Hand-over note after the visit to a marine integrator.

The integrator is fitting out one research ship for an oceanographic institute. They need a deep-sea remotely operated vehicle for science dives to 6,000 m: look at the seabed, measure, and bring up rock and mud. They want one this year, and we should plan on one a year. This is a premium product. A lost dive costs them more than a dearer part.

**The ship fixes these**
- The tether is 30 mm thick, with optical fibres and 40 kW at 3 kV, 400 Hz. It ends in an eye 40 mm wide for a 20 mm pin, and can pull 10 kN astern and 2 kN sideways.
- Their spare lamps and pump drives run on 300 V DC, so the main supply on board must be 300 V.
- The crane's docking head presses on a flat frame, 880 x 900 mm outside. A shackle with a 45 mm pin hangs in its open middle.
- The hangar takes 4.0 m length, 2.1 m width and 2.6 m height. The crane takes 4.2 t.
- In a swell, the lift can snatch at three times the vehicle's weight. Setting down can reach twice its weight, with half its weight sideways.

**The work**
- Two manipulators, each lifting 68 kg at 1.25 m reach. They must hold their load if the supply fails.
- 50 kg of samples, weighed in water (about 80 kg on deck), stowed where both manipulators can reach.
- 1.3 knots ahead. It must also move sideways and up or down without turning first.
- The institute's own cameras, sonars and probes go on board. Most have two M8 threads, 40 mm apart.

**At sea**
Two technicians with hand tools look after it. They must be able to take the electronics out on deck with the rest of the vehicle left together.

The designer's answer:

**What 6,000 m and the crane ask for**

The sea presses with 600 bar, or 60 MPa. I plan on 3,667 kg in air. A snatch of three weights is 3,667 x 9.81 x 3 = 108 kN. Setting down at two weights is 72 kN, so 18 kN on one corner. Half the weight sideways is 18 kN, or 4.5 kN on one corner.

**1. Only the electronics stay dry**

- An air-filled motor can of 120 mm outside and 100 mm bore would see 2 x 60 x 60² / (60² - 50²) = 393 MPa, and aluminium 6061-T6 yields at about 276 MPa.
- So motors, transformer, junction boxes and valve covers are filled with oil. Sprung compensators hold it 0.3 bar above the sea, and the walls feel no depth.
- Computers and power electronics need air. They sit in two titanium housings, 300 mm outside and 252 mm bore: power to port, signals to starboard.
- Each rack hangs on its connector cap. In the power housing, sprung aluminium shoes lead the heat into the wall.

**2. Foam, because a hollow float sinks**

- A titanium tube of the housings' section weighs 94 kg a metre and displaces 72 kg of water.
- Foam of 560 kg/m³ lifts 465 kg per cubic metre. The 136 stock blocks in the core, 1.6 m³, lift about 750 kg, and shaped pieces round them add more.
- The foam sits on top and the transformer, pump and lead sit low, so the vehicle rights itself.

**3. The crane's pull goes past the foam**

- Foam shrinks by 0.75 % at depth, over 5 mm in the height of the pack. Rods clamped through it would go slack.
- Four M20 rods therefore clamp the lift plate, four tubular pillars and the top rails solid. Each takes 27 kN, or 110 MPa on 245 mm².
- The rods stand within 80 mm of the frame's columns, which keeps bending in the rails small.
- Disc springs hold the foam down separately.

**4. An open frame on a sled**

- Both are welded from 6061 box section and tube. I allow about 110 MPa beside a weld.
- Diagonals would stiffen the frame, but they would close the bay that the housings and thrusters need. Deep posts, 150 x 50 x 8 mm, do that work instead.
- Every box section has flood holes, since its flat walls would collapse if sealed.
- Eight M12 bolts join frame and sled, so each can be fitted out alone.

**5. Six fixed thrusters**

- Steerable thrusters would save motors, but each needs a sealed swivel. Two push ahead, two sideways and two upwards. The side pair is 1,300 mm apart, so it also holds the heading.
- Each motor gives 23 N m at 1,500 rpm, or 3.6 kW, straight to its propeller. Two angular contact bearings take the thrust.
- At 1.3 knots, drag on a 1.8 x 2.2 m front is 0.5 x 1,025 x 0.67² x 4.0 = 0.9 kN, with a coefficient of 1. I estimate 0.8 kN from each thruster.

**6. Arms with cylinders, not gears**

- With the elbow fully open and the wrist straight, the notches in the fingers, which grip the load, are 1.30 m from the shoulder and 1.42 m from the upright axis.
- The shoulder needs 68 x 9.81 x 1.30 = 867 N m, and about 240 N m for the arm itself.
- With the thruster's motor, an electric shoulder would need a gear of 1,110 / 23 = 48:1, and every electric joint a seal and a brake.
- A 50 mm cylinder at 207 bar pushes with 41 kN. On a 75 mm crank it gives at least 1,450 N m over 120°. At the elbow it lifts by pulling, with the rod's area lost, and gives 1,080 N m.

| Joint | Needs, N m | Has, N m |
|---|---|---|
| Shoulder | 1,110 | 1,450 |
| Elbow | 680 | 1,080 |
| Forearm roll, wrist bent 60° | 250 | 400 |
| Wrist bend | 290 | 490 |

- The hinged joints turn on 25 mm pins in dry flanged bushes. Check valves hold the cylinders and the forearm's roll without current. The motor that turns the hand leaks, so it also has a sprung brake.

**7. A basket that comes forward**

- It slides out by 500 mm on two HDPE slides. I allow 1.0 kN for samples, twice what the brief asks, and 0.23 kN for the basket. Fully out, these 1.23 kN hang 345 mm ahead of the slides, which hold the last 295 mm of the basket's rails. They carry 1.23 + 2 x 1.23 x 345 / 295 = 4.1 kN in all, so friction is near 0.8 kN. The cylinder pulls with 1.7 kN.
- A pile of lead behind the basket weighs 55 kg in water. It comes off before a dive that brings samples up.

**8. Supply, cables and hoses**

- The transformer steps 3 kV down to 230 V, which is rectified to 300 V.
- Six thrusters at 13 A, the pump at 25 A and four lamps at 1.4 A draw 109 A, or 33 kW. The 24 V converters add 1.2 kW.
- Most loads and sensors connect through two junction boxes. Power and signal plugs are coded against mixing.
- Six hoses end on a rotary feed in each forearm's roll actuator and six more start beyond it, so none twists.

**How one vehicle is made**

- Frame and sled: sawn box section and tube, bent runner ends and laser-cut plate, welded and painted.
- Arms: milled 6061, to be hard anodised, which isn't in the model yet. Pins and fingers: hardened stainless steel 420, the pins ground.
- Thruster cans: turned 6061. Nozzles: turned acetal. Propellers: sintered PA12, whose twisted blades need no mould.
- Housings: turned titanium halves, welded through the wall, with honed bores.
- Foam: bought blocks for the core, milled pieces outside. Guards: routed HDPE.
- Bought: cylinders, rotary actuators, pump, valves, motors, connectors, lamps and instruments.

**How it goes together**

1. Weld the sled; fit slides, basket, transformer, pump and lead.
2. Weld the frame; fit junction boxes, compensators, valve packs, housings, thrusters and cameras.
3. Lower the frame onto the sled and bolt it. Bring the arms in from the bow.
4. Lower the three foam modules, then fit pillars, lift plate and rods.
5. Add lamp bar and guards. Fill with oil, bleed, and trim in a tank.

For service, the plugs come off and the lift rope is moved aside. A rack then leaves over the stern on its cap, which passes the aft thruster's nozzle by 15 mm.

**Check against the brief**

- **Depth 6,000 m: missed as listed.** At the 254 mm bore beside the weld, the hoop stress is 2 x 60 x 150² / (150² - 127²) = 424 MPa. A cap bends to about 1.24 x 60 x (127/62)² = 312 MPa. Titanium grade 2 yields at about 275 MPa. The same shapes in Ti-6Al-4V, at about 830 MPa, should hold away from holes. The sockets' holes can double a cap's stress, which has to be worked out, and a pressure test has to prove the whole. That change must come before the first dive.
- **Snatch at three weights: missed as listed.** The lift plate sees 108 kN x 820 / 4 over 58,700 mm³ = 377 MPa. It needs the same change of alloy. The cross beams under the columns see up to 27,000 x 415 / 70,100 = 160 MPa, against 110 at a weld. The share that foam and posts take off them has to be worked out, and the beams made deeper if it falls short, then tested at this load.
- **Setting down: not shown.** With the side load, a runner sees 100 MPa at the weld of its stern end, and a sled post 38 MPa. The first is within a tenth of my 110, and doubles if two corners take it all. That case needs its own sum, and probably a thicker runner.
- **Tether pull: too close.** 82 MPa at the root of a lug, but the side pull also twists the fork, over the termination's stiff 155 mm. That puts 2,000 x 155 / 57 = 5.4 kN more on one lug, 108 MPa in all. The lugs must be thicker.
- **Tether eye, docking frame and shackle: met.** A 45 mm fork, an 880 x 900 mm pad and a 50 mm hole.
- **Size: met.** About 3.45 m with arms stowed, 1.82 m over hard parts with the lift rope bulging some 40 mm more to port, and 2.29 m to the lift eye, for a hangar of 4.0 x 2.1 x 2.6 m.
- **Mass: met.** About 3,720 kg with oil and cables, some 50 kg over the plan, and about 3,740 kg with 80 kg of samples aboard and 61 kg of lead taken off. The crane takes 4.2 t.
- **68 kg at 1.25 m: met** at every joint.
- **Holding without supply: met**, by the check valves, and by the brake where the hand turns.
- **50 kg of samples: met** for weight, by 55 kg of lead, and for reach: with the basket out, both hands hang over it at 30° of shoulder and elbow. The trim is to be tested.
- **Speed, sideways and vertical motion: to be tested.** The tether's drag is not in my estimate, and must be added first.
- **40 kW and 300 V: met** in steady running. At their 22 A peak, six thrusters alone would draw 132 A from a 130 A rectifier, and with pump and lamps 163 A, or 49 kW, so the control must limit them.
- **Electronics out on deck: met.** The stern side thruster comes out upwards, so plan on lifting a foam module to change it.
- **Instruments: met**, on pads with two M8 holes 40 mm apart.
- **One this year: open.** No piece we make needs a mould, but suppliers must be asked for delivery times.
- **Cost: not costed.**

One more point stays open: hardened 420 pits in sea water. The arms' pins and fingers need a steel that resists it, such as Nitronic 50, with strength and wear worked out afresh. Until then they must be rinsed after each dive and treated as wearing parts.

design.py (build123d, millimetres) builds the pieces and their assembly, and ends with product, the parts list, where each made piece names the folder of its shop programs. Its other words: bodies: what moves as one, the first standing still; joins: how the copies of a body hold; joints: a tree, each at 0 in the pose drawn; flexible: thin and springy; stops: copies that meet at the end of a range; loops: pins that close a linkage; cables: drawn only; order: each copy with the way it comes from, and how far; show: about six seconds of the product at work; carries: the load of its use; yearly: how many are made in a year; spec: the ratings, loads, sizes and flows of such a product; drives: what moves each axis; tools: tool points with their payload; balances: it walks, flies, swims or balances. Part 1 of 6:

FILE: design.py
"""A 6,000 m science ROV. The bow points to -x, port is -y, the runners stand on z = 0."""

import math
from collections import defaultdict

from build123d import *


PITCH = {3: 0.5, 4: 0.7, 5: 0.8, 6: 1, 8: 1.25, 10: 1.5, 12: 1.75, 16: 2, 20: 2.5}  # ISO 261 coarse threads
CLEAR = {3: 3.4, 4: 4.5, 5: 5.5, 6: 6.6, 8: 9, 10: 11, 12: 13, 16: 17, 20: 21}  # ISO 273 holes
HEAD = {3: 5.5, 4: 7, 5: 8.5, 6: 10, 8: 13, 10: 16, 12: 18}  # ISO 4762 heads
KEY = {3: 2.5, 4: 3, 5: 4, 6: 5, 8: 6, 10: 8, 12: 10}
FLATS = {8: 13, 12: 18, 16: 24, 20: 30}  # ISO 7040 lock nuts
NUT_H = {8: (6.8, 9.2), 12: (10.8, 14.4), 16: (14.8, 19.6), 20: (18, 24)}  # the hexagon, and with the nylon ring
THIN_NUT_H = 8
WASHER = {8: (16, 1.6, 8.4), 10: (20, 2, 10.5), 12: (24, 2.5, 13), 16: (30, 3, 17), 20: (37, 3, 21)}  # ISO 7089: across, thick, bore
SLEEVE = {8: (14, 2.5), 12: (20, 3), 20: (30, 4)}  # tube and wall of the sleeve that keeps a bolt from crushing a box section; its welds are dressed flush
LEAD_IN = 0.5
RING_LEAD = (2.5, 7)  # the 20 degree ramp that takes a 4 mm O-ring into its bore
PAD = [(-20, 0), (20, 0)]  # the two M8 holes of every instrument
PAD_DEPTH = 14

# Sled. A box section is (width, height, wall).
SIDE = 890  # outer face of the frame
RUNNER_D, RUNNER_WALL, RUNNER_BEND, RUNNER_Y = 80, 8, 230, 845  # the sled passes 5 inside the frame's side plates
RUNNER_X = (-1490, 1500)
RUNNER_END, RUNNER_FLOOD_X = 490, (-750, 200, 960)  # the bent ends are butt welded on
SLED_TOP = 590
SLED_RAIL, SLED_POST, FLOOR_BEAM, BEARER = (80, 60, 8), (60, 80, 8), (80, 40, 6), (50, 40, 6)
SLED_POST_X = (-1085, -365, 773)
SLED_BOLT_X = ((-960, -480), (946, 1200))
SLED_BOLT_Y = 865
FLOOD_D, FLOOD_END = 12, 70  # every tube floods at depth
FLOOR_Z, FLOOR_T, FLOOR_X, FLOOR_Y = 110, 10, (-320, 1150), 805
FLOOR_HOLE, FLOOR_PITCH = 50, 125
BEARER_Y = (780, 130)
GUSSET, PLATE_T = 90, 10
UNDER_RAIL = SLED_TOP - SLED_RAIL[1]
RUNNER_RISE = UNDER_RAIL - RUNNER_D / 2
POST_INNER = RUNNER_Y - SLED_POST[0] / 2
FLOOR_TOP = FLOOR_Z + FLOOR_T
COPE_START = 25  # the post's sawn end, above the runner's axis
BOW_SLED_RAIL_X = (RUNNER_X[0] - RUNNER_D / 2, SLED_POST_X[1] + SLED_POST[1] / 2)
STERN_SLED_RAIL_X = (SLED_POST_X[2] - SLED_POST[1] / 2, RUNNER_X[1] + RUNNER_D / 2)
BEARER_X = [(a + FLOOR_BEAM[0] / 2, b - FLOOR_BEAM[0] / 2) for a, b in zip(SLED_POST_X, SLED_POST_X[1:])] + [(SLED_POST_X[2] + FLOOR_BEAM[0] / 2, FLOOR_X[1])]

# Basket
BASKET_X, BASKET_L, BASKET_Y, BASKET_Z = -1470, 1000, 745, 114
BASKET_T, BASKET_BEND, BASKET_FRONT, BASKET_REAR = 4, 6, 140, 310
BASKET_HOLE, BASKET_PITCH, BASKET_ROW = 36, 62, 60
BASKET_RIB, BASKET_RIB_AT = (170, 20, 10), (872, 85)
DRAIN_HOLE, DRAIN_PITCH = 60, 125
BASKET_TRAVEL = 500
BASKET_RAIL, BASKET_RAIL_Z = (1140, 30, 10), 125
SLIDE, SLIDE_X, SLIDE_Y = (800, 55, 45), -1125, 750
SLIDE_SCREW_X, SLIDE_SCREW_Y, SLIDE_PLAY, SLIDE_SIDE_PLAY = (110, 260, 400, 540, 690), 40, 1, 2
CLEVIS_REACH, CLEVIS_SCREWS = 48, [(0, -22), (0, 22)]

# What stands on the sled's floor: (x, y), and the holes of its foot
PUMP_AT, PUMP_FEET = (60, -420), [(x, y) for x in (-150, 150) for y in (-115, 115)]
TANK_AT, TANK_FEET = (-90, 470), [(x, y) for x in (-130, 130) for y in (-115, 115)]
FILTER_AT, FILTER_FEET = (545, -730), [(-72, 0), (72, 0)]
TRANSFORMER_AT, TRANSFORMER_FEET = (900, 440), [(x, y) for x in (-195, 195) for y in (-195, 195)]
MULTIBEAM_AT, MULTIBEAM_FEET, MULTIBEAM_WINDOW = (985, 0), [(-125, 0), (125, 0)], (200, 160)
ANODE_AT, ANODE_FEET = [(-65, -750), (-65, 750), (1000, 750), (600, -330)], [(-60, 0), (60, 0)]
LEAD_W, LEAD_T, LEAD_PILE = 190, 50, 3
# Piles of trim lead. The bow pile comes off as payload goes into the basket: 55 kg in water then pitch the vehicle by 2 degrees.
LEAD_AT = [(-215, 170), (1040, -440), (1040, -230)]
FOOT_T = 15
STAND_X, STAND_FOOT, STAND_TIP, STAND_Y, STAND_H = 830, 320, 500, -710, 290
DEPTH_AT, CTD_AT, TURBIDITY_AT = (55, 220), (400, 222), (450, 117)  # on the stand

# Main frame
FRAME_TOP, FOAM_Z = 690, 1370
RAIL, BEAM, POST, TOP_BEAM, COLUMN = (50, 100, 8), (80, 100, 8), (150, 50, 8), (80, 80, 8), (50, 50, 6)
INSIDE = SIDE - RAIL[0]
UNDER_TOP = FOAM_Z - TOP_BEAM[1]
BOW_BEAM_X, DECK_BEAM_X, SADDLE_X, MID_BEAM_X, STERN_BEAM_X = -1073, -560, (-90, 1150), 710, 1500
BOW_RAIL_X = (BOW_BEAM_X - BEAM[0] / 2, SADDLE_X[0] + BEAM[0] / 2)
STERN_RAIL_X = (MID_BEAM_X - BEAM[0] / 2, STERN_BEAM_X + BEAM[0] / 2)
BOW_POST_X, BOW_POST_LEAN, STERN_POST_X = -757, 13, 1465
POST_BAND, POST_BAND_AT = (32, 0.8), (500, 585)  # two stainless bands round the port bow post: wide, thick, and their places up it
TOP_BEAM_X, TOP_RAIL_Y, COLUMN_Y = (-905, STERN_POST_X), 410, 425
MID_X = 235  # lift point, upright thrusters and recesses
DECK_T, DECK_Y, DECK_HOLE, DECK_HOLES = 12, 835, 150, [(-740, -620), (-740, 620), (-800, 0)]
TONGUE_TIP, TONGUE_Y, TONGUE_RIB, TONGUE_RIB_Y = -1340, (60, 130), (220, 100, 20), 40
SIDE_PLATE_X, SIDE_PLATE_Z, SIDE_PLATE_T = (600, 1390), 512, 6
SIDE_NOTCH, SIDE_LUG = (750, 885), (85, 78, 45)
COMPENSATOR_X, COMPENSATOR_Z, COMPENSATOR_BOLTS = (821, 1071), 820, [(-42, -102), (42, -102)]
FILL_AT = [(1267, 725), (1310, 742), (1353, 725)]
GAUGE_X, GAUGE_PANEL, GAUGE_AT = -1105, (270, 110), [(-85, 65), (0, 65), (85, 65)]
CAMERA_PLATE, CAMERA_X, CAMERA_Y = (195, 760), -1005, 310
DVL_Y, ALTIMETER_Y, AFT_CAMERA_Y = 170, -470, 560
FRAME_EARTH, EARTH_LUG = (-24, -34), (9, 1, 15, 4.6)  # a ring terminal: across, thick, long, barrel
TETHER_Z, TETHER_LUG_R, TETHER_EYE_W, TERMINATION_L = 1420, 32, 40, 330
TETHER_GAP, TETHER_BUSH = 45, (23, 11.5, 30, 1.5)  # the eye has 2 of room between the flanges of two bushes 20 x 23 x 11.5, for paint and weld pull
TETHER_SHIM = (28, 20, 0.5)  # chosen at assembly, to leave the eye 1 of play
TETHER_PIN, TETHER_HEAD, TETHER_THREAD, TETHER_RELIEF = (20, 69.5), (32, 10, 27), (16, 29), (13, 4)  # the nut seats on the shank, and leaves the fork unsqueezed

# Foam pack. An outline runs from the ends of its flat top through arcs of (radius, degrees).
STOCK_BLOCK = (127, 304.8)  # a stock block of syntactic foam is 127 x 304.8 x 304.8
STACKS = {"end": 5, "middle": 6}  # blocks along x
ROD_GAP, ROD_WAY = 30, 44
# The foam shrinks by 0.75 % at 600 bar, so all that clamps it does so through a stack of DIN 2093 disc springs: across, bore, fitted height
ROD_SPRING = (40, 20.4, 94.5)  # 20 pairs of A 40, 108 free: 13 kN on deck, 7 kN at depth
TIE_SPRING = (31.5, 16.3, 12.8)  # 12 of C 31.5, 22.2 free, at both ends of a rod: 0.7 kN on deck, 0.4 kN at depth
OUTER = dict(top=2092, flat=(-290, 600), bow=[(2800, 7), (740, 32), (305, 49), (500, 26), (195, 45), (-12, -69)], stern=[(9000, 4.2), (310, 85.8)])
INNER = dict(top=1917, flat=(-305, 500), bow=[(2800, 9), (425, 27), (160, 67), (1500, 18)], stern=[(10000, 4.3), (150, 85.7)])
FOAM_Y, FOAM_INSET, CHEEK_ROUND = 845, 8, 55
RECESS_R, RECESS_Y, RECESS_LIP = 350, 830, 45
TETHER_WAY = (260, 250)
LIFT_Z, CROWN_GAP = 2170, 2  # the lift plate stands on its pillars, clear of the foam
CROWN_TOP = LIFT_Z - CROWN_GAP
CORE_TOP, CORE_Y, CROWN_Y = FOAM_Z + 2 * STOCK_BLOCK[1], 2.5 * STOCK_BLOCK[1], 1.5 * STOCK_BLOCK[1]
SLICES = {"Bow foam": CORE_Y / 2, "Stern foam": CORE_Y / 2 - TETHER_WAY[0] / 4, "Tether foam": TETHER_WAY[0], "Waist foam": (OUTER["top"] - FOAM_INSET - FOAM_Z) / 2, "cap": CORE_Y / 3}
WAIST_X = [MID_X + s * (STACKS["middle"] * STOCK_BLOCK[0] / 2 + ROD_GAP) for s in (-1, 1)]
CORE_X = (WAIST_X[0] - STACKS["end"] * STOCK_BLOCK[0], WAIST_X[1] + STACKS["end"] * STOCK_BLOCK[0])
HOLD_X = [(a + b) / 2 for a, b in zip(CORE_X, WAIST_X)]  # bow and stern module each stand on two pegs, and are bolted through them to the top rails
HOLD_WAY, HOLD_WELL, HOLD_WASHER, HOLD_ROD_L, PEG_H = 40, 140, (72, 22, 6), 855, 30
BOW_TIES, STERN_TIES = [(-1055, 1640), (-890, 1900), (-240, 2030)], [(705, 2030), (1230, 2020), (1465, 1700)]
TIE_WAY, TIE_SEAT, TIE_L = 34, (42, 25), 1806
GUARD_T, GUARD_ROUND, GUARD_LIP = 45, 30, 10
GUARD_PANEL = (4, (56, 130), (84, 130))  # sunk round the lowest tie rod of a guard: deep, then wide and high at the bow and at the stern
BRIDGE_X, BRIDGE_Z, BRIDGE_T, BRIDGE_ROOT, BRIDGE_ROUND = (-105, 620), (1922, 2090), 55, 11, 24
BRIDGE_FLUTE, FLUTE_Z = (560, 40, 8), 2040  # sunk along the upper half of the bridge: long, high, deep
BRIDGE_TONGUE, POCKET_PLAY = (44, 15), 0.5
LIFT_PLATE, LIFT_WINDOW = (880, 900, 20), (150, [(x, y) for x in (-170, 170) for y in (-200, 200)])
LIFT_RODS = [(sx * (WAIST_X[1] - MID_X - ROD_GAP / 2), sy * TOP_RAIL_Y) for sx in (-1, 1) for sy in (-1, 1)]
LIFT_ROD_L, LIFT_EYE = 970, (600, 100, 50)
LIFT_PILLAR = (28, 3)  # tube and wall: each rod clamps plate, pillar and top rail solid, so that the crane's pull passes no spring
CROWN_SPRINGS = [(x, y) for x in (-320, 320) for y in (-370, 370)]  # they bear on the lift plate, and press the middle module onto the top rails
CROWN_POCKET, CROWN_WAY, SPRING_GUIDE = (HOLD_WASHER[0] + 1, ROD_SPRING[2] + HOLD_WASHER[2] - CROWN_GAP), 25, (20, 140)  # a dowel in the plate guides each stack
DOCK_T, DOCK_W, DOCK_SCREWS = 45, 110, [(x, y) for x in (-250, 0, 250) for y in (-395, 395)]
BAR, BAR_AT, BRACKET_R = (50, 50, 5), (-1020, 2095), 42
LAMP_Y, LAMP_AT, LAMP_DIP, LAMP_D, LAMP_ARM_T = (-790, -260, 260, 790), (-190, -40), 35, 100, 15
FLASHER_Y, HYDROPHONE_Y = -560, -680
MAST_R, MAST_TOP = 32, 2090

# Junction boxes
BOX_AT, BOX_Y = (307, 1012), 720
BOX_W, BOX_SIDE, BOX_ARCH, BOX_D, BOX_WALL, BOX_FLOOR, BOX_CORNER = 700, 610, 50, 125, 36, 20, 14
BOX_WINDOW, BOX_BEZEL, BEZEL_W, MULLION = 30, 6, 42, 44
WINDOW_HOLE = 12  # the acrylic's corners draw in by 2 at depth
GASKET_T, SQUEEZED = 2, 1.6
BOX_SCREW_EDGE, BOX_SCREWS = 16, (15, 13)
BOX_GLAND_Y, BOX_GLAND_Z = range(-95, 231, 65), 68
BOX_MOUNTS = [(x, y) for x in (-330, 330) for y in (-270, 270)]
CARRIER_T, CARRIER_W, CARRIER_WINDOW = 8, 700, (240, 440)
TERMINAL_X, TERMINAL_SCREW, BOX_EARTH = (-225, -95, 95, 225), 255, (-180, 12)
GLAND_M, GLAND_BORE, FINE = 25, 18.5, 1.5  # M25 x 1.5 hose glands and trunk connectors
SOCKET_M = 16  # M16 x 1.5 bulkhead connectors, and ISO 9974-1 oil ports: a fitting's captive seal closes on their flat face
ARCH_FLAT = 0.5  # taken off the crown of both arches of a box, so that a fitting's seal lies flat
STUD, GLAND_L, CONNECTOR_L, TRUNK_CONNECTOR_L, HOSE_END_L, FEED_END_L = 14, 38, 55, 70, 36, 48
FILL_STUD, GAUGE_M, GAUGE_STUD, SWIVEL_GRIP, SWIVEL_L = 30, 12, 26, 11, 34  # studs that reach through their panel and take a hose's swivel nut
COMPENSATOR_L = 400  # 4 l: 12 % of the oil in a box, which shrinks by 6 % on the way down
TERMINAL_W = 56

# Pressure housings and racks
HULL_D, HULL_BORE, HULL_HALF, HULL_SEAT = 300, 252, 700, 254
HULL_LAND, HULL_BEVEL, HULL_RELIEF, HULL_RAMP = 1.5, 30, 12, 4  # a 60 degree V for a weld right through the wall, whose root lies in a relief of the bore
CAP_T, CAP_SPIGOT, CAP_RINGS, CAP_GROOVE = 30, 32, (-23, -11), (248, 5.4)
HULL_X, HULL_Y, HULL_Z = SADDLE_X[0] - BEAM[0] / 2 + CAP_T + 2 * HULL_HALF, 225, 855
HULL_STOP, STOP_SCREWS = (90, 610, 760), [(x, 120) for x in (-25, 25)]  # it holds a housing lengthwise, and clocks it: wide, bottom, top
HULL_VENT, VENT_CONE, VENT_NECK = 10, (17.8, 2.4, 15), (13.8, 3)  # ISO 6149-1 port M16 x 1.5: its O-ring's housing across, deep, degrees
CAP_RING, LID_RING, CAN_RING, VENT_RING = (243, 4), (368, 4), (93, 3), (13.3, 2.2)  # bore and cord; each is stretched 2 % or more in its groove
CAP_SCREWS, CAP_SOCKETS, SPARE_SOCKETS = (139, 6), (60, 6), (98, 6)
SADDLE_T, SADDLE_H, SADDLE_W, STRAP_D, STRAP_LEG = 50, 110, 796, 12, 300
STRAP_SPRING = (25, 12.2, 13.1)  # 8 disc springs A 25, 16.4 free: 2.9 kN on deck, and 1.9 kN when the housing has shrunk
STRAP_R = (HULL_D + STRAP_D) / 2
STRAP_Y = [a * HULL_Y + b * STRAP_R for a in (-1, 1) for b in (-1, 1)]
RACK_D, RACK_T, RACK_GAP, RACK_BAY, RACK_BAYS, RACK_POSTS = 244, 6, 70, 400, 3, (105, 3)  # 4 a side, for 1.5 of bow, 0.5 of kink in the tube and 0.4 that it closes at depth
RACK_BUSH, RACK_WASHER = (10, 14, 6, 20, 3), (18, 6.4, 1.6)  # a rack hangs on its cap in pairs of rubber bushes: bore, across, long, flange across, flange thick
SPACER_D, GUIDE_RING, GUIDE_SCREWS = 16, (250, 200, 10, 3), (111, 3)  # a plastic ring carries its far end, and spares the O-rings' seat: across, bore, thick, chamfer
TRAY_W, RACK_BAR, RACK_BAR_TURNS, RACK_WAY = 228, 12, (45, 135, 225, 315), (150, 64, 48)
RACK_EARTH = (-30, -100)
TRAY_WAY, TRAY_WAY_D, CABLE_BUSH = (187, 30), 14, (9, 18, 2)  # bore, flange across, flange thick
TRAY_WAYS = [(s * TRAY_WAY[0], TRAY_WAY[1]) for s in (-1, 1)]
BOARD, BOARD_HOLES, STANDOFF = (160, 100, 2.4), [(x, y) for x in (-75, 75) for y in (-45, 45)], 10
TERMINAL_Y, TERMINAL_PITCH, INLET, BUS = 43.5, 5.08, (58, -1), (62, 1)  # a screw terminal: x of its first pin, and its edge of the board
TERMINALS = {
    "Control board": {"24 V in": INLET, "RS-485": BUS, "coils A": (-62, -1), "coils B": (-8, -1), "position sensors": (-14, 1), "leak probe": (24, 1)},
    "Relay board": {"24 V in": INLET, "RS-485": BUS, **{f"output {k}": (-61.5 + 19.5 * k, -1) for k in range(6)}},
    "Stabiliser board": {"24 V in": INLET, "12 V out": (-52, 1), "5 V out": (-60, -1)},
}
SMALL_UNIT, LARGE_UNIT, EAR_T = (90, 50, 7), (80, 66, 6), 3  # width, height, fins
# A power unit floats under its tray, on two guide tubes, and springs press it and its shoes onto the wall: it follows the bore by 4 in or out, and 2.5 aside
UNIT_DROP, UNIT_GUIDE, UNIT_WASHER, UNIT_SLOT = 11, (8, 5.3, 18), (15, 5.3, 1.2), (13.5, 8.5)
UNIT_SPRING = (14, 1.2, 20)  # across, wire, free; 26 N as fitted, 14 N at the end of the travel
SHOE, SHOE_X, SHOE_SCREW, SHOE_SOLE, SHOE_ROUND = (130, 80), 70, 25, 11, 3  # shoes lead the heat of the power units into the honed wall
SHOE_PAD = 1
SHOE_TOP, SHOE_SCREWS = RACK_T / 2 + UNIT_DROP + LARGE_UNIT[1] + SHOE_PAD, [(x, y) for x in (-SHOE_X, SHOE_X) for y in (-SHOE_SCREW, SHOE_SCREW)]
BOARD_X, SMALL_X, SMALL_EARS, LARGE_EARS = -100, 100, [(-80, 0), (80, 0)], [(-160, 0), (160, 0)]

# Transformer and valve packs
CASE_D, CASE_BORE, CASE_H, CASE_SEAT, CASE_BASE = 420, 380, 370, 382, (450, 12)
LID_T, LID_SPIGOT, LID_GROOVE, LID_SCREWS, LID_GLANDS, CORE_SCREWS = 20, 20, (376, 5.4), (200, 8), (70, 3), (173, 4)
CORE_DISH, LID_VENT, LID_EARTH = 45, (-70, 0), (35, 60)
CORE_SPACER = (24, 13, 10)  # the core hangs clear of the lid, so that the air round it reaches the vent
PACK_AT = (-790, 230)
MANIFOLD, MANIFOLD_FEET = (440, 190, 70), [(x, y) for x in (-208, 208) for y in (-70, 70)]
PORT_M, PORT_PITCH, PORT_Z, PORT_Y, PORT_WAY = 10, 21, (18, 42), 32, 5.5  # M10 x 1, ISO 9974-1, in two rows that leave room for a spanner
PORT_X = [(k - 7.5) * PORT_PITCH for k in range(16)]
FEED_X, FEED_Y, FEED_WAY = (-60, 60), -25, 10
BANK, BANK_SEAT = (340, 110, 50), 43
BANK_SCREWS = [((k - 3.5) * 2 * PORT_PITCH, y) for k in range(8) for y in (-45, 45)]  # two through each valve
PORT_RING, FEED_RING, RING_SQUEEZE = (6.5, 1.5), (11.5, 2), 0.23  # O-rings in recesses of the bank's foot
COVER, COVER_WALL, COVER_FLANGE = (364, 140, 100), 8, (390, 190, 10)
COVER_SCREWS = [(x, y) for x in (-180, -90, 0, 90, 180) for y in (-86, 86)]
COVER_GLAND_Z, COVER_OIL_X = 65, 135

# Thrusters: z runs along the shaft to the propeller, from the can's front face
CAN_D, CAN_L, CAN_BORE, CAN_SCREWS = 120, 200, 100.04, (55, 4)
CAN_MOUTH, CAN_SHOULDER = (1.1, 3), 97  # the O-ring's ramp, and the step that the stator is pushed home on
STATOR_D, STATOR_BORE, STACK_L, WINDING = 100, 70, 150, (94, 12)
ROTOR_D, ROTOR_BORE = 68, 30
SPIGOT_D, SPIGOT_L, SPIGOT_HOLLOW, SPIGOT_GROOVE = 99.95, 11, 88, (95, 4, -7)
SHAFT_D, BEARING_D, BEARING_W, RING_D, SHOULDER_D, COLLAR_D = 20, 42, 12, 27, 26, 36
FRONT_BEARING_Z, REAR_BEARING_Z, END_FLOAT, RETAINER_NIP = -3, -202, 1, 0.1
RETAINER, RETAINER_SCREWS = (87, 36, 4), (38, 3)  # it clamps the outer rings of the thrust bearings; a key passes the rotor to its screws
SHAFT_NUT, SHAFT_NUT_Z, NUT_RELIEF = (32, 6, 1), FRONT_BEARING_Z + 2 * BEARING_W, (18.4, 2)  # KM 4, which preloads the pair: across, thick, pitch
TAB_WASHER, TAB, NUT_ROOM = (35, 1, 11, 25), (3.8, 8.7), 38  # MB 4: across, thick, outer tabs, their rise; width of a tab, radius of the inner one
NUT_KEYWAY, NUT_THREAD = (5, 8.6), 7.5  # the inner tab's keyway: wide, radius of its floor
SEAL_D, SEAL_W, SEAL_Z, SEAL_LAND = 35, 7, 32, 17
NOSE_FLANGE, NOSE_BOSS, NOSE_TIP, NOSE_L = 10, 90, 62, 44
TAIL_L, CHAMBER_D, LEAD_WAY, TAIL_FLAT = 45, 80, (12, 31), 57
CHAMBER_Z, TAIL_EARTH = 8, (0, 31)
DOME_D, DOME_L, DOME_FLANGE, DOME_ROUND = 98, 38, 8, 28
DIAPHRAGM, DOME_ROOF = (96, 1.5, 12), (54, 26, 33)  # rim, skin, fold; the roof across, where it starts and its height
DOME_VENT, DOME_VENTS = 6, (14, 4)  # they let the sea in behind the piston
OIL_PISTON, PISTON_BOSS = (68, 20, 3), 16  # across, high, floor
OIL_STEM = (6, 30, 9.5)  # a shoulder screw (across, long, thread) whose head shows the oil's level, and lands on the dome after 12 of stroke, 52 ml
OIL_SPRING = (50, 3.5, 70)  # across, wire, free; 30 long as fitted, where its 130 N hold the oil 0.3 bar over the sea
SPIDER_T, SPIDER_ARM, SPIDER_HUB = 12, 16, 124
NOZZLE_D, NOZZLE_THROAT, NOZZLE_L, NOZZLE_WAIST, NOZZLE_EXIT, NOZZLE_SCREWS = 340, 284, 130, 316, (306, 326), (162, 4)
PROP_D, PROP_PITCH, PROP_Z, HUB_D, HUB_Z, HUB_L = 280, 200, 85, 60, 46, 84
BLADE = [(20, 44, 18), (55, 66, 13), (100, 80, 8), (142, 80, 4)]  # radius, chord, thickness
PROP_SEAT, SHAFT_END, DRIVE_PIN_Z, DRIVE_PIN, PROP_WASHER, PROP_PLAY = 16, 115, 54, (8, 40), (24, 8.4, 2), 0.3
CLAMP_Z, CLAMP_W, CLAMP_H, CLAMP_SCREW, CLAMP_EAR, CLAMP_GAP = (-60, -160), 30, 72, 76, 16, 1
CLAMP_L, CLAMP_FOOT, CLAMP_SOLE = 2 * CLAMP_SCREW + 22, 40, 13  # the saddle is screwed down from inside its cradle
HANGER_T, HANGER_W, HANGER_BELOW = 12, 150, 88
THRUSTER_Z, AFT_X, LATERAL_X, LATERAL_Y = 1100, 1538, (-420, 880), 87
UPRIGHT_AT, UPRIGHT_CANT, PYLON_FOOT = (705, 1778), 20, 590
NOZZLE_Z = NOSE_FLANGE + SPIDER_T
AFT_Y = TOP_RAIL_Y - TOP_BEAM[0] / 2 + HANGER_T + CLAMP_H
CLAMP_HOLES = [(z - sum(CLAMP_Z) / 2, s * CLAMP_FOOT) for z in CLAMP_Z for s in (-1, 1)]

# Arms: x forward and z up, from the middle of the azimuth joint
ARM_X, ARM_Y = -1295, 610
SHOULDER_X, UPPER_ARM, ELBOW_OFFSET, FOREARM = 120, 550, 160, 465
SWING, ROLL, STOWED_ROLL = 120, 270, 75
UNSTOWED = {"azimuth": 0, "shoulder": 20, "elbow": 70, "wrist": -60}  # the hand works only when it is clear of the upper arm
LINK_W, LINK_GAP, SIDE_T = 66.6, 70, 16
PIVOT_D, PIVOT_HEAD, PIN_PLAY = 25, (34, 5), 0.04
SHIM = (35, PIVOT_D, 0.5)  # chosen at assembly, to take up what the plates and blocks leave
PIVOT_GRIP = LINK_GAP + 2 * SIDE_T + SHIM[2]
PIN_L, PIN_LOCK, LOCK_GROOVE, LOCK_L = 66, 23, (2, 6.2), 8  # an M6 set screw stands in a groove of each pin
BUSH = (28, 21.5, 35, 1.5)  # flanged bush 25 x 28 x 21.5: housing, length, flange, wall
CRANK, CRANK_LUG, ANCHOR, SLOT_FLOOR = 75, 22, (45, 335), 20
BLOCK_W, BLOCK_L, BLOCK_BOLTS, BLOCK_DOWELS, BLOCK_DOWEL = 66, 116, (34, 78), (56, 100), 16  # the dowels carry the cylinder's 41 kN, and line up the plates
BASE_HUB, BASE_POSTS, BASE_POST_D, BASE_TURN = 45, [(-115, 75), (-120, -85)], 40, 210
POST_SPIGOT, POST_WASHER = (PIVOT_D - PIN_PLAY, SIDE_T - 0.5), (37, 13, 3)
ARM_W, SHOULDER_R, ELBOW_R, ARM_TAPER, ARM_PANEL = 170, 55, 78, (130, 500), (56, 380, 4)
ELBOW_FACE, ELBOW_TOP, ELBOW_FRONT, ELBOW_ROUND, ELBOW_WINDOW = -15, 87, 214, 30, (125, 48, 110, 36)
ACTUATOR_D, ACTUATOR_L, OUTPUT_D, OUTPUT_L = 116, 145, 82, 14
TIE_SCREWS = [(x, y) for x in (-43, 43) for y in (-22, 22)]
ROLL_SCREWS = [(x, y) for x in (-14, 14) for y in (-24, 24)]
ROLL_DOWELS, CASE_DOWELS, ROLL_DOWEL = [(0, -26), (0, 26)], [(-36, 0), (36, 0)], (10, 24)  # they carry the roll's torque
HAND_SCREWS = [(x, y) for x in (-27, 27) for y in (-13, 13)]
FOREARM_W, ROOT_H, ROOT_SPINE, ROOT_FLOOR, ROOT_BOLTS = 84, 56, (20, 135), 16, [(-32, 16), (-32, 68), (-32, 120), (28, 12)]
ROOT_DOWELS, ROOT_DOWEL, THROUGH_DOWEL_L = [(-32, 42), (-32, 94)], 10, 100
HOSE_WAY = 34  # in the elbow and the forearm's root, for the hoses to and from the roll actuator's rotary feed
FEED_STEMS, FEED_STEM, FEED_KEEPER = (11.5, 6), (10, 22), (33.8, 3)  # at both ends of the feed, six hose stems plug in under a keeper plate
CARTRIDGE = (14, 8)  # the head of a check and relief valve: across flats, high
PORT_BLOCK, UNION, UNION_PITCH, ACTUATOR_PORTS = (44, 60, 18), (14, 24), 21, (68, 92)  # long, wide, high; a hose's union: across flats, long; radii of an actuator's unions
UNION_RISE, UNION_FAN = 8, 38  # a cylinder's unions lie round its barrel, so that they pass the folded forearm
WRIST_CRANK, WRIST_LUG, WRIST_ANCHOR, WRIST_SLOT_TURN = 60, 16, (48, 40), 55
KNUCKLE_FACE, KNUCKLE_W, KNUCKLE_FLANGE = 62, 110, 26
JAW_W, JAW_GAP, JAW_FLOOR, JAW_PIVOT, JAW_STROKE, JAW_HUB = 72, 46, 14, (35, 70), 16, 17
FINGER_L, FINGER_W, FINGER_TIP, FINGER_GRIP, FINGER_TAIL, FINGER_NOTCH = 140, 45, 12, 50, (15, 12), (105, 12)
FINGER_PIN, FINGER_LOCK, JAW_PIN, JAW_PLUG = 16, (JAW_W + JAW_GAP) / 4, (16, 45), (20, 12)
FORK = (28, JAW_PIN[1], 25)  # the jaw rod's fork: thick, wide, gap
# A cylinder: tube, bore, rod, closed length, stroke, pin, radius and width of its eyes, neck, and the place of its valve block
ARM_CYLINDER = dict(tube=60, bore=50, rod=25, closed=265, stroke=140, pin=20, eye=17, wide=26, neck=28, block=130)
WRIST_CYLINDER = dict(tube=48, bore=40, rod=20, closed=196, stroke=110, pin=16, eye=13, wide=20, neck=22, block=120)
BASKET_CYLINDER = dict(tube=42, bore=32, rod=20, closed=625, stroke=BASKET_TRAVEL, pin=20, eye=17, wide=26, neck=28, block=310)
EYE_PLAY, PISTON = 1, 14
ROOT_SLOT = WRIST_ANCHOR[0] - WRIST_CYLINDER["eye"] - EYE_PLAY
CRANK_PIN = (CRANK * math.cos(math.radians(SWING / 2)), CRANK * math.sin(math.radians(SWING / 2)))
ROLL_FACE = ACTUATOR_L + OUTPUT_L - ELBOW_FACE
WRIST_Z = FOREARM - ROLL_FACE
ARM_Z = FRAME_TOP + DECK_T + SIDE_T + LINK_GAP / 2
ARM_BOLTS, ARM_DOWELS = ([(ANCHOR[0], ANCHOR[1] + b) for b in holes] + [(-ANCHOR[0], UPPER_ARM - ANCHOR[1] - b) for b in holes] for holes in (BLOCK_BOLTS, BLOCK_DOWELS))
BASE_ANCHOR, *BASE_BLOCK = [tuple(Vector(polar(ANCHOR[1] + b, BASE_TURN)) + Vector(polar(ANCHOR[0], BASE_TURN - 90)))[:2] for b in (0, *BLOCK_BOLTS, *BLOCK_DOWELS)]
BASE_BOLTS, BASE_DOWELS, BASE_DOWEL_L = BASE_BLOCK[:2], BASE_BLOCK[2:], 120

# The basket's cylinder, and the holes in the sled's floor
RAM_Z = FLOOR_TOP + LINK_GAP / 2
RAM_X = BASKET_X + BASKET_L + CLEVIS_REACH + BASKET_CYLINDER["closed"]
FLOOR_BOLTS = [(RAM_X + b, 0) for b in BLOCK_BOLTS]
FLOOR_M8 = [(x + a, y + b) for (a, b), feet in ((FILTER_AT, FILTER_FEET), (MULTIBEAM_AT, MULTIBEAM_FEET), *((spot, ANODE_FEET) for spot in ANODE_AT)) for x, y in feet]
FLOOR_M10 = [(x + a, y + b) for (a, b), feet in ((PUMP_AT, PUMP_FEET), (TANK_AT, TANK_FEET), (TRANSFORMER_AT, TRANSFORMER_FEET)) for x, y in feet]

# The bolt holes of the box sections: size, sleeve, and places (along, across)
BOLT_HOLES = {
    "Bow sled rail": (12, "Sled sleeve", [(x, SLED_BOLT_Y - RUNNER_Y) for x in SLED_BOLT_X[0]]),
    "Stern sled rail": (12, "Sled sleeve", [(x, SLED_BOLT_Y - RUNNER_Y) for x in SLED_BOLT_X[1]]),
    "Slide bearer": (8, "Bearer sleeve", [(SLIDE_X + x, SLIDE_Y + SLIDE_SCREW_Y - BEARER_Y[0]) for x in SLIDE_SCREW_X]),
    "Bow rail": (12, "Rail sleeve", [(x, 0) for x in SLED_BOLT_X[0]]),
    "Stern rail": (12, "Rail sleeve", [(x, 0) for x in SLED_BOLT_X[1]]),
    "Saddle beam": (12, "Rail sleeve", [(y, 0) for y in STRAP_Y]),
    "Stern beam": (8, "Beam sleeve", [(y + x, 0) for y in (DVL_Y, ALTIMETER_Y) for x, _ in PAD] + [(AFT_CAMERA_Y, x) for x, _ in PAD]),
    "Top rail": (20, "Lift sleeve", [(MID_X + x, 0) for x, y in LIFT_RODS if y > 0]),
    "Lamp bar": (8, "Bar sleeve", [(y + x, 0) for y in (FLASHER_Y, HYDROPHONE_Y, 0) for x, _ in PAD]),
}

# Camera head
ROTATOR_D, ROTATOR_L, ROTATOR_OUT = 80, 70, 14
TILT_DROP, TILT_POSE, TILT_PLATE, TILT_CLAMP = 150, 40, (110, 12), 45
PAN_T, PAN_BEND, PAN_W, PAN_END = 6, 9, 90, 45
PAN_REACH = CLAMP_H + TILT_PLATE[1] + ROTATOR_L + ROTATOR_OUT

HEXAGON_STANDOFF_MALE_M = 3  # both threads, major diameter
HEXAGON_STANDOFF_MALE_PITCH = 0.5  # thread pitch
HEXAGON_STANDOFF_MALE_L = 10  # length of the hexagon, the height that it gives
HEXAGON_STANDOFF_MALE_STUD = 6  # stud length
HEXAGON_STANDOFF_MALE_AF = 5.5  # width across flats
HEXAGON_STANDOFF_MALE_DEPTH = 6  # female thread depth

# DIN 471 circlips by shaft: groove (diameter, width), thickness, lug height, back, plier hole, lug width, gap
CIRCLIP = {25: ((23.9, 1.3), 1.2, 4.4, 3, 2, 4, 4.2)}

UP, DOWN = (Align.CENTER, Align.CENTER, Align.MIN), (Align.CENTER, Align.CENTER, Align.MAX)
ALONG = (Align.MIN, Align.CENTER, Align.CENTER)
X, Y, Z = Vector(1, 0, 0), Vector(0, 1, 0), Vector(0, 0, 1)


# Sketches and features that many pieces share


def polar(radius, degrees):
    return radius * math.cos(math.radians(degrees)), radius * math.sin(math.radians(degrees))


def ring(pattern, start=0):
    """The places of a hole circle (radius, count)."""
    return [polar(pattern[0], start + 360 * k / pattern[1]) for k in range(pattern[1])]


RACK_SCREWS, CAP_PLUGS, SPARE_PLUGS = ring(RACK_POSTS, 90), ring(CAP_SOCKETS, 30), ring(SPARE_SOCKETS)


def shifted(spots, by):
    return [(x + by[0], y + by[1]) for x, y in spots]


def grid(xs, ys, pitch):
    """Places at a pitch, centred in the ranges xs and ys."""
    rows = [[(a + b) / 2 + (k - (b - a) // pitch / 2) * pitch for k in range(int((b - a) // pitch) + 1)] for a, b in (xs, ys)]
    return [(x, y) for x in rows[0] for y in rows[1]]


def outline(*corners):
    """A sketch through corners (x, y), or (x, y, radius) where they are rounded."""
    with BuildSketch() as sketch:
        with BuildLine():
            Polyline(*[c[:2] for c in corners], close=True)
        make_face()
        for x, y, radius in (c for c in corners if len(c) == 3):
            fillet(sketch.vertices().sort_by_distance((x, y, 0))[0], radius)
    return sketch.sketch


def belt(*circles):
    """A sketch drawn anticlockwise round circles (x, y, radius); radius 0 is a corner, a negative one a hollow."""
    runs = []
    for (x0, y0, r0), (x1, y1, r1) in zip(circles, circles[1:] + circles[:1]):
        way = math.atan2(y1 - y0, x1 - x0) + math.asin((r0 - r1) / math.hypot(x1 - x0, y1 - y0))
        out = Vector(math.sin(way), -math.cos(way))
        runs.append((Vector(x0, y0) + out * r0, Vector(x1, y1) + out * r1))
    with BuildSketch() as sketch:
        with BuildLine():
            for (a, b), (c, _) in zip(runs, runs[1:] + runs[:1]):
                Line(a, b)
                if (c - b).length > 1e-6:
                    TangentArc(b, c, tangent=b - a)
        make_face()
    return sketch.sketch


def spin(*corners, mode=Mode.ADD):
    """Revolves the outline (radius, z) about z."""
    revolve(Plane.XZ * outline(*corners), Axis.Z, mode=mode)


def across(sketch, width, mode=Mode.ADD):
    """Extrudes a sketch of (x, z) to both sides of y = 0."""
    extrude(Plane.XZ * sketch, amount=width / 2, both=True, mode=mode)


def face_at(origin, normal, x=None):
    return Plane(origin, x or (Y if abs(Vector(normal).X) > 0.99 else X), normal)


def drill(spots, d, on=Plane.XY, depth=None):
    """Holes square to a plane: right through, or flat-bottomed and depth deep."""
    with Locations(*[on * Pos(*s) for s in spots]):
        Cylinder(d / 2, depth or 4000, align=DOWN if depth else Align.CENTER, mode=Mode.SUBTRACT)


def drill_blind(spots, d, on, depth):
    """Holes that end in the drill's point."""
    with BuildPart(mode=Mode.PRIVATE) as hole:
        spin((0, 0), (d / 2, 0), (d / 2, -depth), (0, -depth - d / 2 / math.tan(math.radians(59))))
    with Locations(*[on * Pos(*s) for s in spots]):
        add(hole.part, mode=Mode.SUBTRACT)


def tap(spots, size, on, depth):
    """Blind tapped holes, drilled three pitches deeper."""
    drill_blind(spots, size - PITCH[size] + (0.05 if size in (8, 12) else 0), on, depth + 3 * PITCH[size])
    drill(spots, size, on, depth)


def lead_in(spots, d, on):
    with Locations(*[on * Pos(*s) for s in spots]):
        Cone(d / 2, d / 2 + LEAD_IN, LEAD_IN, align=DOWN, mode=Mode.SUBTRACT)


def seats(spots, d, width):
    """Fitted holes along y through a link of that width, with a lead-in at both ends."""
    drill(spots, d, Plane.XZ)
    lead_in(spots, d, Plane.XZ.offset(width / 2))
    lead_in([(x, -z) for x, z in spots], d, face_at((0, width / 2, 0), Y))


def lock_hole(pin, turn, along=PIN_LOCK):
    """The tapped hole for the set screw of a pin that lies along the y of its place; turn is from z."""
    drill([(0, 0)], 6, pin * Pos(Y=along) * Rot(Y=turn) * Pos(Z=BLOCK_W), BLOCK_W)


def box_section(section, start, end, bolts=None, flood=Plane.XY):
    """A length of box section along x, with its flood holes and the upright holes for its sleeves."""
    w, h, wall = section
    with Locations((start, 0, 0)):
        Box(end - start, w, h, align=ALONG)
        Box(end - start, w - 2 * wall, h - 2 * wall, align=ALONG, mode=Mode.SUBTRACT)
    drill([(start + FLOOD_END, 0), (end - FLOOD_END, 0)], FLOOD_D, flood)
    if bolts:
        drill(bolts[2], SLEEVE[bolts[0]][0])


def sleeve(size, section):
    d, wall = SLEEVE[size]
    with BuildPart() as tube:
        Cylinder(d / 2, section[1])
        drill([(0, 0)], d - 2 * wall)
    return tube.part

# Sled


def make_runner():
    with BuildPart() as runner:
        with BuildSketch(Plane.YZ.offset(RUNNER_X[0] + RUNNER_END)):
            Circle(RUNNER_D / 2)
            Circle(RUNNER_D / 2 - RUNNER_WALL, mode=Mode.SUBTRACT)
        extrude(amount=RUNNER_X[1] - RUNNER_X[0] - 2 * RUNNER_END)
        drill([(x, 0) for x in RUNNER_FLOOD_X], FLOOD_D)
    return runner.part


def make_runner_end():
    with BuildPart() as end:
        with BuildLine() as path:
            FilletPolyline((0, 0, RUNNER_RISE), (0, 0, 0), (RUNNER_END, 0, 0), radius=RUNNER_BEND)
        with BuildSketch(Plane.XY.offset(RUNNER_RISE)):
            Circle(RUNNER_D / 2)
            Circle(RUNNER_D / 2 - RUNNER_WALL, mode=Mode.SUBTRACT)
        sweep(path=path.wire())
    return end.part


def make_sled_post():
    with BuildPart() as post:
        w, h, wall = SLED_POST
        with Locations((COPE_START, 0, 0)):
            Box(RUNNER_RISE - COPE_START, w, h, align=ALONG)
            Box(UNDER_RAIL, w - 2 * wall, h - 2 * wall, align=ALONG, mode=Mode.SUBTRACT)
        drill([(0, 0)], RUNNER_D)  # coped to the runner
        drill([(2 * FLOOD_END, 0), (RUNNER_RISE - FLOOD_END, 0)], FLOOD_D)
    return post.part


def make_bow_sled_rail():
    with BuildPart() as rail:
        box_section(SLED_RAIL, *BOW_SLED_RAIL_X, BOLT_HOLES["Bow sled rail"])
    return rail.part


def make_stern_sled_rail():
    with BuildPart() as rail:
        box_section(SLED_RAIL, *STERN_SLED_RAIL_X, BOLT_HOLES["Stern sled rail"])
    return rail.part


def make_floor_beam():
    with BuildPart() as beam:
        box_section(FLOOR_BEAM, -POST_INNER, POST_INNER)
    return beam.part


def make_slide_bearer():
    with BuildPart() as bearer:
        box_section(BEARER, *BEARER_X[0], BOLT_HOLES["Slide bearer"], Plane.XZ)
    return bearer.part


def make_floor_bearer():
    with BuildPart() as bearer:
        box_section(BEARER, *BEARER_X[1], flood=Plane.XZ)
    return bearer.part


def make_tail_bearer():
    with BuildPart() as bearer:
        box_section(BEARER, *BEARER_X[2], flood=Plane.XZ)
    return bearer.part


def make_sled_sleeve():
    return sleeve(12, SLED_RAIL)


def make_bearer_sleeve():
    return sleeve(8, BEARER)


def make_gusset():
    with BuildPart() as gusset:
        with BuildSketch():
            Rectangle(GUSSET, GUSSET, align=Align.MIN)
            with Locations((GUSSET + PLATE_T, GUSSET + PLATE_T)):
                Circle(GUSSET, mode=Mode.SUBTRACT)
        extrude(amount=PLATE_T)
    return gusset.part


def make_sled_floor():
    busy = [*FLOOR_M8, *FLOOR_M10, *FLOOR_BOLTS, *LEAD_AT]
    with BuildPart() as floor:
        with BuildSketch():
            with Locations((sum(FLOOR_X) / 2, 0)):
                RectangleRounded(FLOOR_X[1] - FLOOR_X[0], 2 * FLOOR_Y, 10)
            with Locations(MULTIBEAM_AT):
                RectangleRounded(*MULTIBEAM_WINDOW, 15, mode=Mode.SUBTRACT)
            spots = grid((FLOOR_X[0] + FLOOR_HOLE, FLOOR_X[1] - FLOOR_HOLE), (FLOOR_PITCH - FLOOR_Y, FLOOR_Y - FLOOR_PITCH), FLOOR_PITCH)
            with Locations(*[s for s in spots if all(math.dist(s, b) > FLOOR_HOLE for b in busy) and math.dist(s, MULTIBEAM_AT) > MULTIBEAM_WINDOW[0] and not (s[0] > STAND_X - FLOOR_HOLE and abs(s[1] - STAND_Y) < FLOOR_HOLE)]):
                Circle(FLOOR_HOLE / 2, mode=Mode.SUBTRACT)
        extrude(amount=FLOOR_T)
        drill(FLOOR_M8, 8)
        drill(FLOOR_M10, 10)
        drill(FLOOR_BOLTS + LEAD_AT, CLEAR[12])
    return floor.part


def make_instrument_stand():
    with BuildPart() as stand:
        extrude(outline((0, 0), (STAND_FOOT, 0), (STAND_TIP, STAND_H / 3, 20), (STAND_TIP, STAND_H - 30, 20), (0, STAND_H - 30, 20)), amount=PLATE_T, dir=Z)
        drill([(STAND_FOOT * 0.7, STAND_H * 0.45)], 150)
        drill([s for spot in (DEPTH_AT, CTD_AT, TURBIDITY_AT) for s in shifted(PAD, spot)], CLEAR[8])
    return stand.part


# Basket


def basket_side_holes():
    rise = (BASKET_REAR - BASKET_FRONT) / BASKET_L
    columns = [x for x, _ in grid((BASKET_HOLE, BASKET_L - BASKET_HOLE), (0, 0), BASKET_PITCH)]
    return [(x, z) for x in columns for z in range(BASKET_ROW, BASKET_REAR, BASKET_PITCH) if z + BASKET_HOLE < BASKET_FRONT + rise * x]


def basket_drains():
    return grid((DRAIN_HOLE, BASKET_L - DRAIN_HOLE), (DRAIN_HOLE - BASKET_Y, BASKET_Y - DRAIN_HOLE), DRAIN_PITCH)


def make_basket_tray():
    inner, outer = BASKET_Y - BASKET_T, BASKET_BEND + BASKET_T
    with BuildPart() as tray:
        channel = outline((-BASKET_Y, BASKET_REAR), (-BASKET_Y, 0, outer), (BASKET_Y, 0, outer), (BASKET_Y, BASKET_REAR), (inner, BASKET_REAR), (inner, BASKET_T, BASKET_BEND), (-inner, BASKET_T, BASKET_BEND), (-inner, BASKET_REAR))
        extrude(Plane.YZ * channel, amount=BASKET_L, dir=X)
        across(outline((0, BASKET_FRONT), (BASKET_L, BASKET_REAR), (0, BASKET_REAR)), 4 * BASKET_Y, Mode.SUBTRACT)
        drill(basket_side_holes(), BASKET_HOLE, Plane.XZ)
        drill(basket_drains(), DRAIN_HOLE)
    return tray.part


def basket_wall(height, free=0):
    inner = BASKET_Y - BASKET_T
    extrude(outline((-inner, BASKET_T, BASKET_BEND), (inner, BASKET_T, BASKET_BEND), (inner, height), (-inner, height)), amount=BASKET_T, dir=Z)
    columns = [x for x, _ in grid((DRAIN_HOLE - inner, inner - DRAIN_HOLE), (0, 0), 2 * BASKET_PITCH) if abs(x) >= free]
    drill([(x, z) for x in columns for z in range(BASKET_ROW + 10, height - BASKET_HOLE, 2 * BASKET_PITCH)], DRAIN_HOLE)


def make_basket_front():
    with BuildPart() as wall:
        basket_wall(BASKET_FRONT)
    return wall.part


def make_basket_back():
    with BuildPart() as wall:
        basket_wall(BASKET_REAR, free=2 * BASKET_PITCH)
        drill(shifted(CLEVIS_SCREWS, (0, RAM_Z - BASKET_Z)), CLEAR[10])
    return wall.part


def make_basket_rail():
    with BuildPart() as rail:
        Box(*BASKET_RAIL, align=ALONG)
    return rail.part


def make_basket_rib():
    with BuildPart() as rib:
        Box(*BASKET_RIB, align=ALONG)
    return rib.part


def make_basket_slide():
    length, width, height = SLIDE
    with BuildPart() as slide:
        Box(length, width, height, align=(Align.CENTER, Align.MIN, Align.MIN))
        with Locations((0, 0, BASKET_RAIL_Z - FLOOR_Z)):
            Box(length, BASKET_Y + BASKET_RAIL[1] - SLIDE_Y + SLIDE_SIDE_PLAY, BASKET_RAIL[2] + SLIDE_PLAY, align=(Align.CENTER, Align.MIN, Align.MIN), mode=Mode.SUBTRACT)
        drill([(x - length / 2, SLIDE_SCREW_Y) for x in SLIDE_SCREW_X], CLEAR[8])
    return slide.part


def clevis(length):
    """A block with a slot and a pin along y for a cylinder's eye, which comes from -z."""
    pin, wide = ARM_CYLINDER["pin"], ARM_CYLINDER["wide"]
    with Locations((0, 0, -CRANK_LUG)):
        Box(BLOCK_W, LINK_GAP, CRANK_LUG + length, align=UP)
        Box(BLOCK_W, wide + EYE_PLAY, CRANK_LUG + SLOT_FLOOR, align=UP, mode=Mode.SUBTRACT)
    seats([(0, 0)], pin, LINK_GAP)
    lock_hole(Pos(), 90)


def make_basket_clevis():
    with BuildPart() as block:
        clevis(CLEVIS_REACH)
        tap(CLEVIS_SCREWS, 10, Plane.XY.offset(CLEVIS_REACH), 18)
    return block.part


# Main frame


def make_bow_rail():
    with BuildPart() as rail:
        box_section(RAIL, *BOW_RAIL_X, BOLT_HOLES["Bow rail"])
    return rail.part

def make_stern_rail():
    with BuildPart() as rail:
        box_section(RAIL, *STERN_RAIL_X, BOLT_HOLES["Stern rail"])
    return rail.part


def make_inner_rail():
    with BuildPart() as rail:
        box_section(RAIL, BOW_RAIL_X[1], STERN_RAIL_X[0])
    return rail.part


def make_cross_beam():
    with BuildPart() as beam:
        box_section(BEAM, -INSIDE, INSIDE)
    return beam.part


def make_saddle_beam():
    with BuildPart() as beam:
        box_section(BEAM, -INSIDE, INSIDE, BOLT_HOLES["Saddle beam"])
    return beam.part


def make_stern_beam():
    with BuildPart() as beam:
        box_section(BEAM, -INSIDE, INSIDE, BOLT_HOLES["Stern beam"])
    return beam.part


def make_bow_post():
    length, slant = (FOAM_Z - FRAME_TOP) / math.cos(math.radians(BOW_POST_LEAN)), POST[0] * math.tan(math.radians(BOW_POST_LEAN))
    with BuildPart() as post:
        box_section(POST, -slant, length + slant, flood=Plane.XZ)
        extrude(outline((-slant, -POST[0]), (length - slant, -POST[0]), (length + slant, POST[0]), (slant, POST[0])), amount=POST[1], both=True, mode=Mode.INTERSECT)
    return post.part


def make_stern_post():
    with BuildPart() as post:
        box_section(POST, FRAME_TOP, FOAM_Z, flood=Plane.XZ)
    return post.part


def make_column():
    with BuildPart() as column:
        box_section(COLUMN, FRAME_TOP, UNDER_TOP)
    return column.part


def make_top_beam():
    with BuildPart() as beam:
        box_section(TOP_BEAM, -INSIDE, INSIDE)
    return beam.part


def make_top_rail():
    with BuildPart() as rail:
        box_section(TOP_BEAM, TOP_BEAM_X[0] + TOP_BEAM[0] / 2, TOP_BEAM_X[1] - TOP_BEAM[0] / 2, BOLT_HOLES["Top rail"], Plane.XZ)
        drill([(x, 0) for x in HOLD_X], SLEEVE[20][0])
    return rail.part


def make_top_tie():
    with BuildPart() as tie:
        box_section(TOP_BEAM, TOP_BEAM[0] / 2 - TOP_RAIL_Y, TOP_RAIL_Y - TOP_BEAM[0] / 2, flood=Plane.XZ)
    return tie.part


def make_outrigger():
    with BuildPart() as outrigger:
        box_section(TOP_BEAM, TOP_RAIL_Y + TOP_BEAM[0] / 2, BOX_Y - CARRIER_T, flood=Plane.XZ)
    return outrigger.part


def make_rail_sleeve():
    return sleeve(12, RAIL)


def make_beam_sleeve():
    return sleeve(8, BEAM)


def make_lift_sleeve():
    return sleeve(20, TOP_BEAM)


def make_foam_peg():
    return sleeve(20, (0, TOP_BEAM[1] + PEG_H))


def make_housing_stop():
    wide, bottom, top = HULL_STOP
    with BuildPart() as stop:
        extrude(outline((-wide / 2, bottom), (wide / 2, bottom), (wide / 2, top, 15), (-wide / 2, top, 15)), amount=PLATE_T, dir=Z)
        drill([(x, HULL_Z - y) for x, y in STOP_SCREWS], CLEAR[10])
    return stop.part


def make_bow_deck():
    front, back = BOW_RAIL_X[0], DECK_BEAM_X + BEAM[0] / 2 - DECK_T
    tongues = [c for y in (ARM_Y, -ARM_Y) for c in ((front, y + TONGUE_Y[1], 20), (TONGUE_TIP, y + TONGUE_Y[0], 30), (TONGUE_TIP, y - TONGUE_Y[0], 30), (front, y - TONGUE_Y[1], 20))]
    with BuildPart() as deck:
        extrude(outline((front, -DECK_Y, 10), (back, -DECK_Y, 10), (back, DECK_Y, 10), (front, DECK_Y, 10), *tongues), amount=DECK_T, dir=Z)
        drill(DECK_HOLES, DECK_HOLE)
        drill([(ARM_X, s * ARM_Y) for s in (-1, 1)], PIVOT_HEAD[0] + 10)
        for holes, d in ((BASE_POSTS + BASE_BOLTS, CLEAR[12]), (BASE_DOWELS, BLOCK_DOWEL)):
            drill([(ARM_X - x, s * ARM_Y - y) for s in (-1, 1) for x, y in holes], d)
        drill([f for s in (-1, 1) for f in shifted(MANIFOLD_FEET, (PACK_AT[0], s * PACK_AT[1]))], 8)
    return deck.part


def make_tongue_rib():
    length, height, tip = TONGUE_RIB
    with BuildPart() as rib:
        extrude(outline((0, 0), (-length, 0), (-length, -tip), (0, -height)), amount=PLATE_T, dir=Z)
    return rib.part


def make_side_plate():
    wide, high, low = SIDE_LUG
    lugs = [c for x in COMPENSATOR_X[::-1] for c in ((x + wide - 25, FRAME_TOP), (x + wide, FRAME_TOP + high, 8), (x + wide - 20, FRAME_TOP + high + 10, 8), (x + 35, FRAME_TOP + low, 30), (x - 35, FRAME_TOP + low, 30), (x - wide + 20, FRAME_TOP + high + 10, 8), (x - wide, FRAME_TOP + high, 8), (x - wide + 25, FRAME_TOP))]
    panel, panel_top = FILL_AT[0][0] - 30, FILL_AT[1][1] + 25
    with BuildPart() as plate:
        notch = [(SIDE_NOTCH[0], SIDE_PLATE_Z), (SIDE_NOTCH[0], SLED_TOP, 15), (SIDE_NOTCH[1], SLED_TOP, 15), (SIDE_NOTCH[1], SIDE_PLATE_Z)]
        edge = outline((SIDE_PLATE_X[0], FRAME_TOP, 10), (SIDE_PLATE_X[0], SIDE_PLATE_Z, 10), *notch, (SIDE_PLATE_X[1], SIDE_PLATE_Z + 25, 10), (SIDE_PLATE_X[1], panel_top, 10), (panel, panel_top, 15), (panel, FRAME_TOP), *lugs)
        extrude(edge, amount=SIDE_PLATE_T, dir=Z)
        drill([s for x in COMPENSATOR_X for s in shifted(COMPENSATOR_BOLTS, (x, COMPENSATOR_Z))], CLEAR[10])
        drill(FILL_AT, CLEAR[SOCKET_M])
    return plate.part


def make_box_carrier():
    with BuildPart() as carrier:
        with BuildSketch():
            with Locations((0, (SLED_TOP + FOAM_Z) / 2 - BOX_AT[1])):
                RectangleRounded(CARRIER_W, FOAM_Z - SLED_TOP - 4 * CARRIER_T, 10)
            with GridLocations(CARRIER_W / 2 - 30, 0, 2, 1):
                RectangleRounded(*CARRIER_WINDOW, 40, mode=Mode.SUBTRACT)
        extrude(amount=CARRIER_T)
        drill(BOX_MOUNTS, CLEAR[10])
    return carrier.part


def make_thruster_hanger():
    with BuildPart() as hanger:
        extrude(outline((-HANGER_W / 2, -HANGER_BELOW, 15), (HANGER_W / 2, -HANGER_BELOW, 15), (HANGER_W / 2, UNDER_TOP - THRUSTER_Z), (-HANGER_W / 2, UNDER_TOP - THRUSTER_Z)), amount=HANGER_T, dir=Z)
        drill([(0, 0)], HANGER_W / 2)
        drill(CLAMP_HOLES, 8)
    return hanger.part


def canted(along, out):
    """A place (y, z) on the starboard pylon, along and across the upright thruster's axis."""
    sin, cos = math.sin(math.radians(UPRIGHT_CANT)), math.cos(math.radians(UPRIGHT_CANT))
    return UPRIGHT_AT[0] - along * sin + out * cos, UPRIGHT_AT[1] + along * cos + out * sin


def make_thruster_pylon():
    top, low = CLAMP_Z[0] + CLAMP_W / 2 + 5, CLAMP_Z[1] - CLAMP_W / 2 - 5
    with BuildPart() as pylon:
        extrude(outline((PYLON_FOOT, FOAM_Z), (BOX_Y - CARRIER_T, FOAM_Z), (*canted(low, HANGER_BELOW), 20), (*canted(top, HANGER_BELOW), 15), (*canted(top, -HANGER_BELOW), 15)), amount=HANGER_T, dir=Z)
        drill([canted(z, s * CLAMP_FOOT) for z in CLAMP_Z for s in (-1, 1)], 8)
    return pylon.part


def make_camera_plate():
    with BuildPart() as plate:
        with BuildSketch():
            with Locations((TOP_BEAM_X[0] + TOP_BEAM[0] / 2 - PLATE_T - CAMERA_PLATE[0] / 2, 0)):
                RectangleRounded(*CAMERA_PLATE, 20)
        extrude(amount=PLATE_T)
        drill([s for y in (-CAMERA_Y, 0, CAMERA_Y) for s in shifted(PAD, (CAMERA_X, y))], CLEAR[8])
    return plate.part


def make_gauge_panel():
    width, height = GAUGE_PANEL
    with BuildPart() as panel:
        extrude(outline((-width / 2, 0), (width / 2, 0), (width / 2, height, 30), (-width / 2, height, 30)), amount=PLATE_T, dir=Z)
        drill(GAUGE_AT, GAUGE_M)  # M12 x 1.5, EN 837
    return panel.part


def make_tether_lug():
    with BuildPart() as lug:
        extrude(belt((-TETHER_LUG_R - 4, FOAM_Z - TETHER_Z, 0), (TETHER_LUG_R + 4, FOAM_Z - TETHER_Z, 0), (0, 0, TETHER_LUG_R)), amount=HANGER_T, dir=Z)
        drill([(0, 0)], TETHER_BUSH[0])
        drill([FRAME_EARTH], 5)
    return lug.part


def make_tether_bolt():
    (d, shank), (head, high, flats), (size, length), (neck, wide) = TETHER_PIN, TETHER_HEAD, TETHER_THREAD, TETHER_RELIEF
    r, tip = (d - PIN_PLAY) / 2, -shank - length
    with BuildPart() as bolt:
        spin((0, tip), (size / 2 - 1.5, tip), (size / 2, tip + 1.5), *grooves(size / 2, (neck, wide), [-shank - 1 - wide / 2]), (size / 2, -shank), (r - LEAD_IN, -shank), (r, LEAD_IN - shank), (r, 0), (head / 2, 0), (head / 2, high - 1), (head / 2 - 1, high), (0, high))
        with GridLocations(0, flats + head, 1, 2):
            Box(head, head, high, align=UP, mode=Mode.SUBTRACT)
    return bolt.part
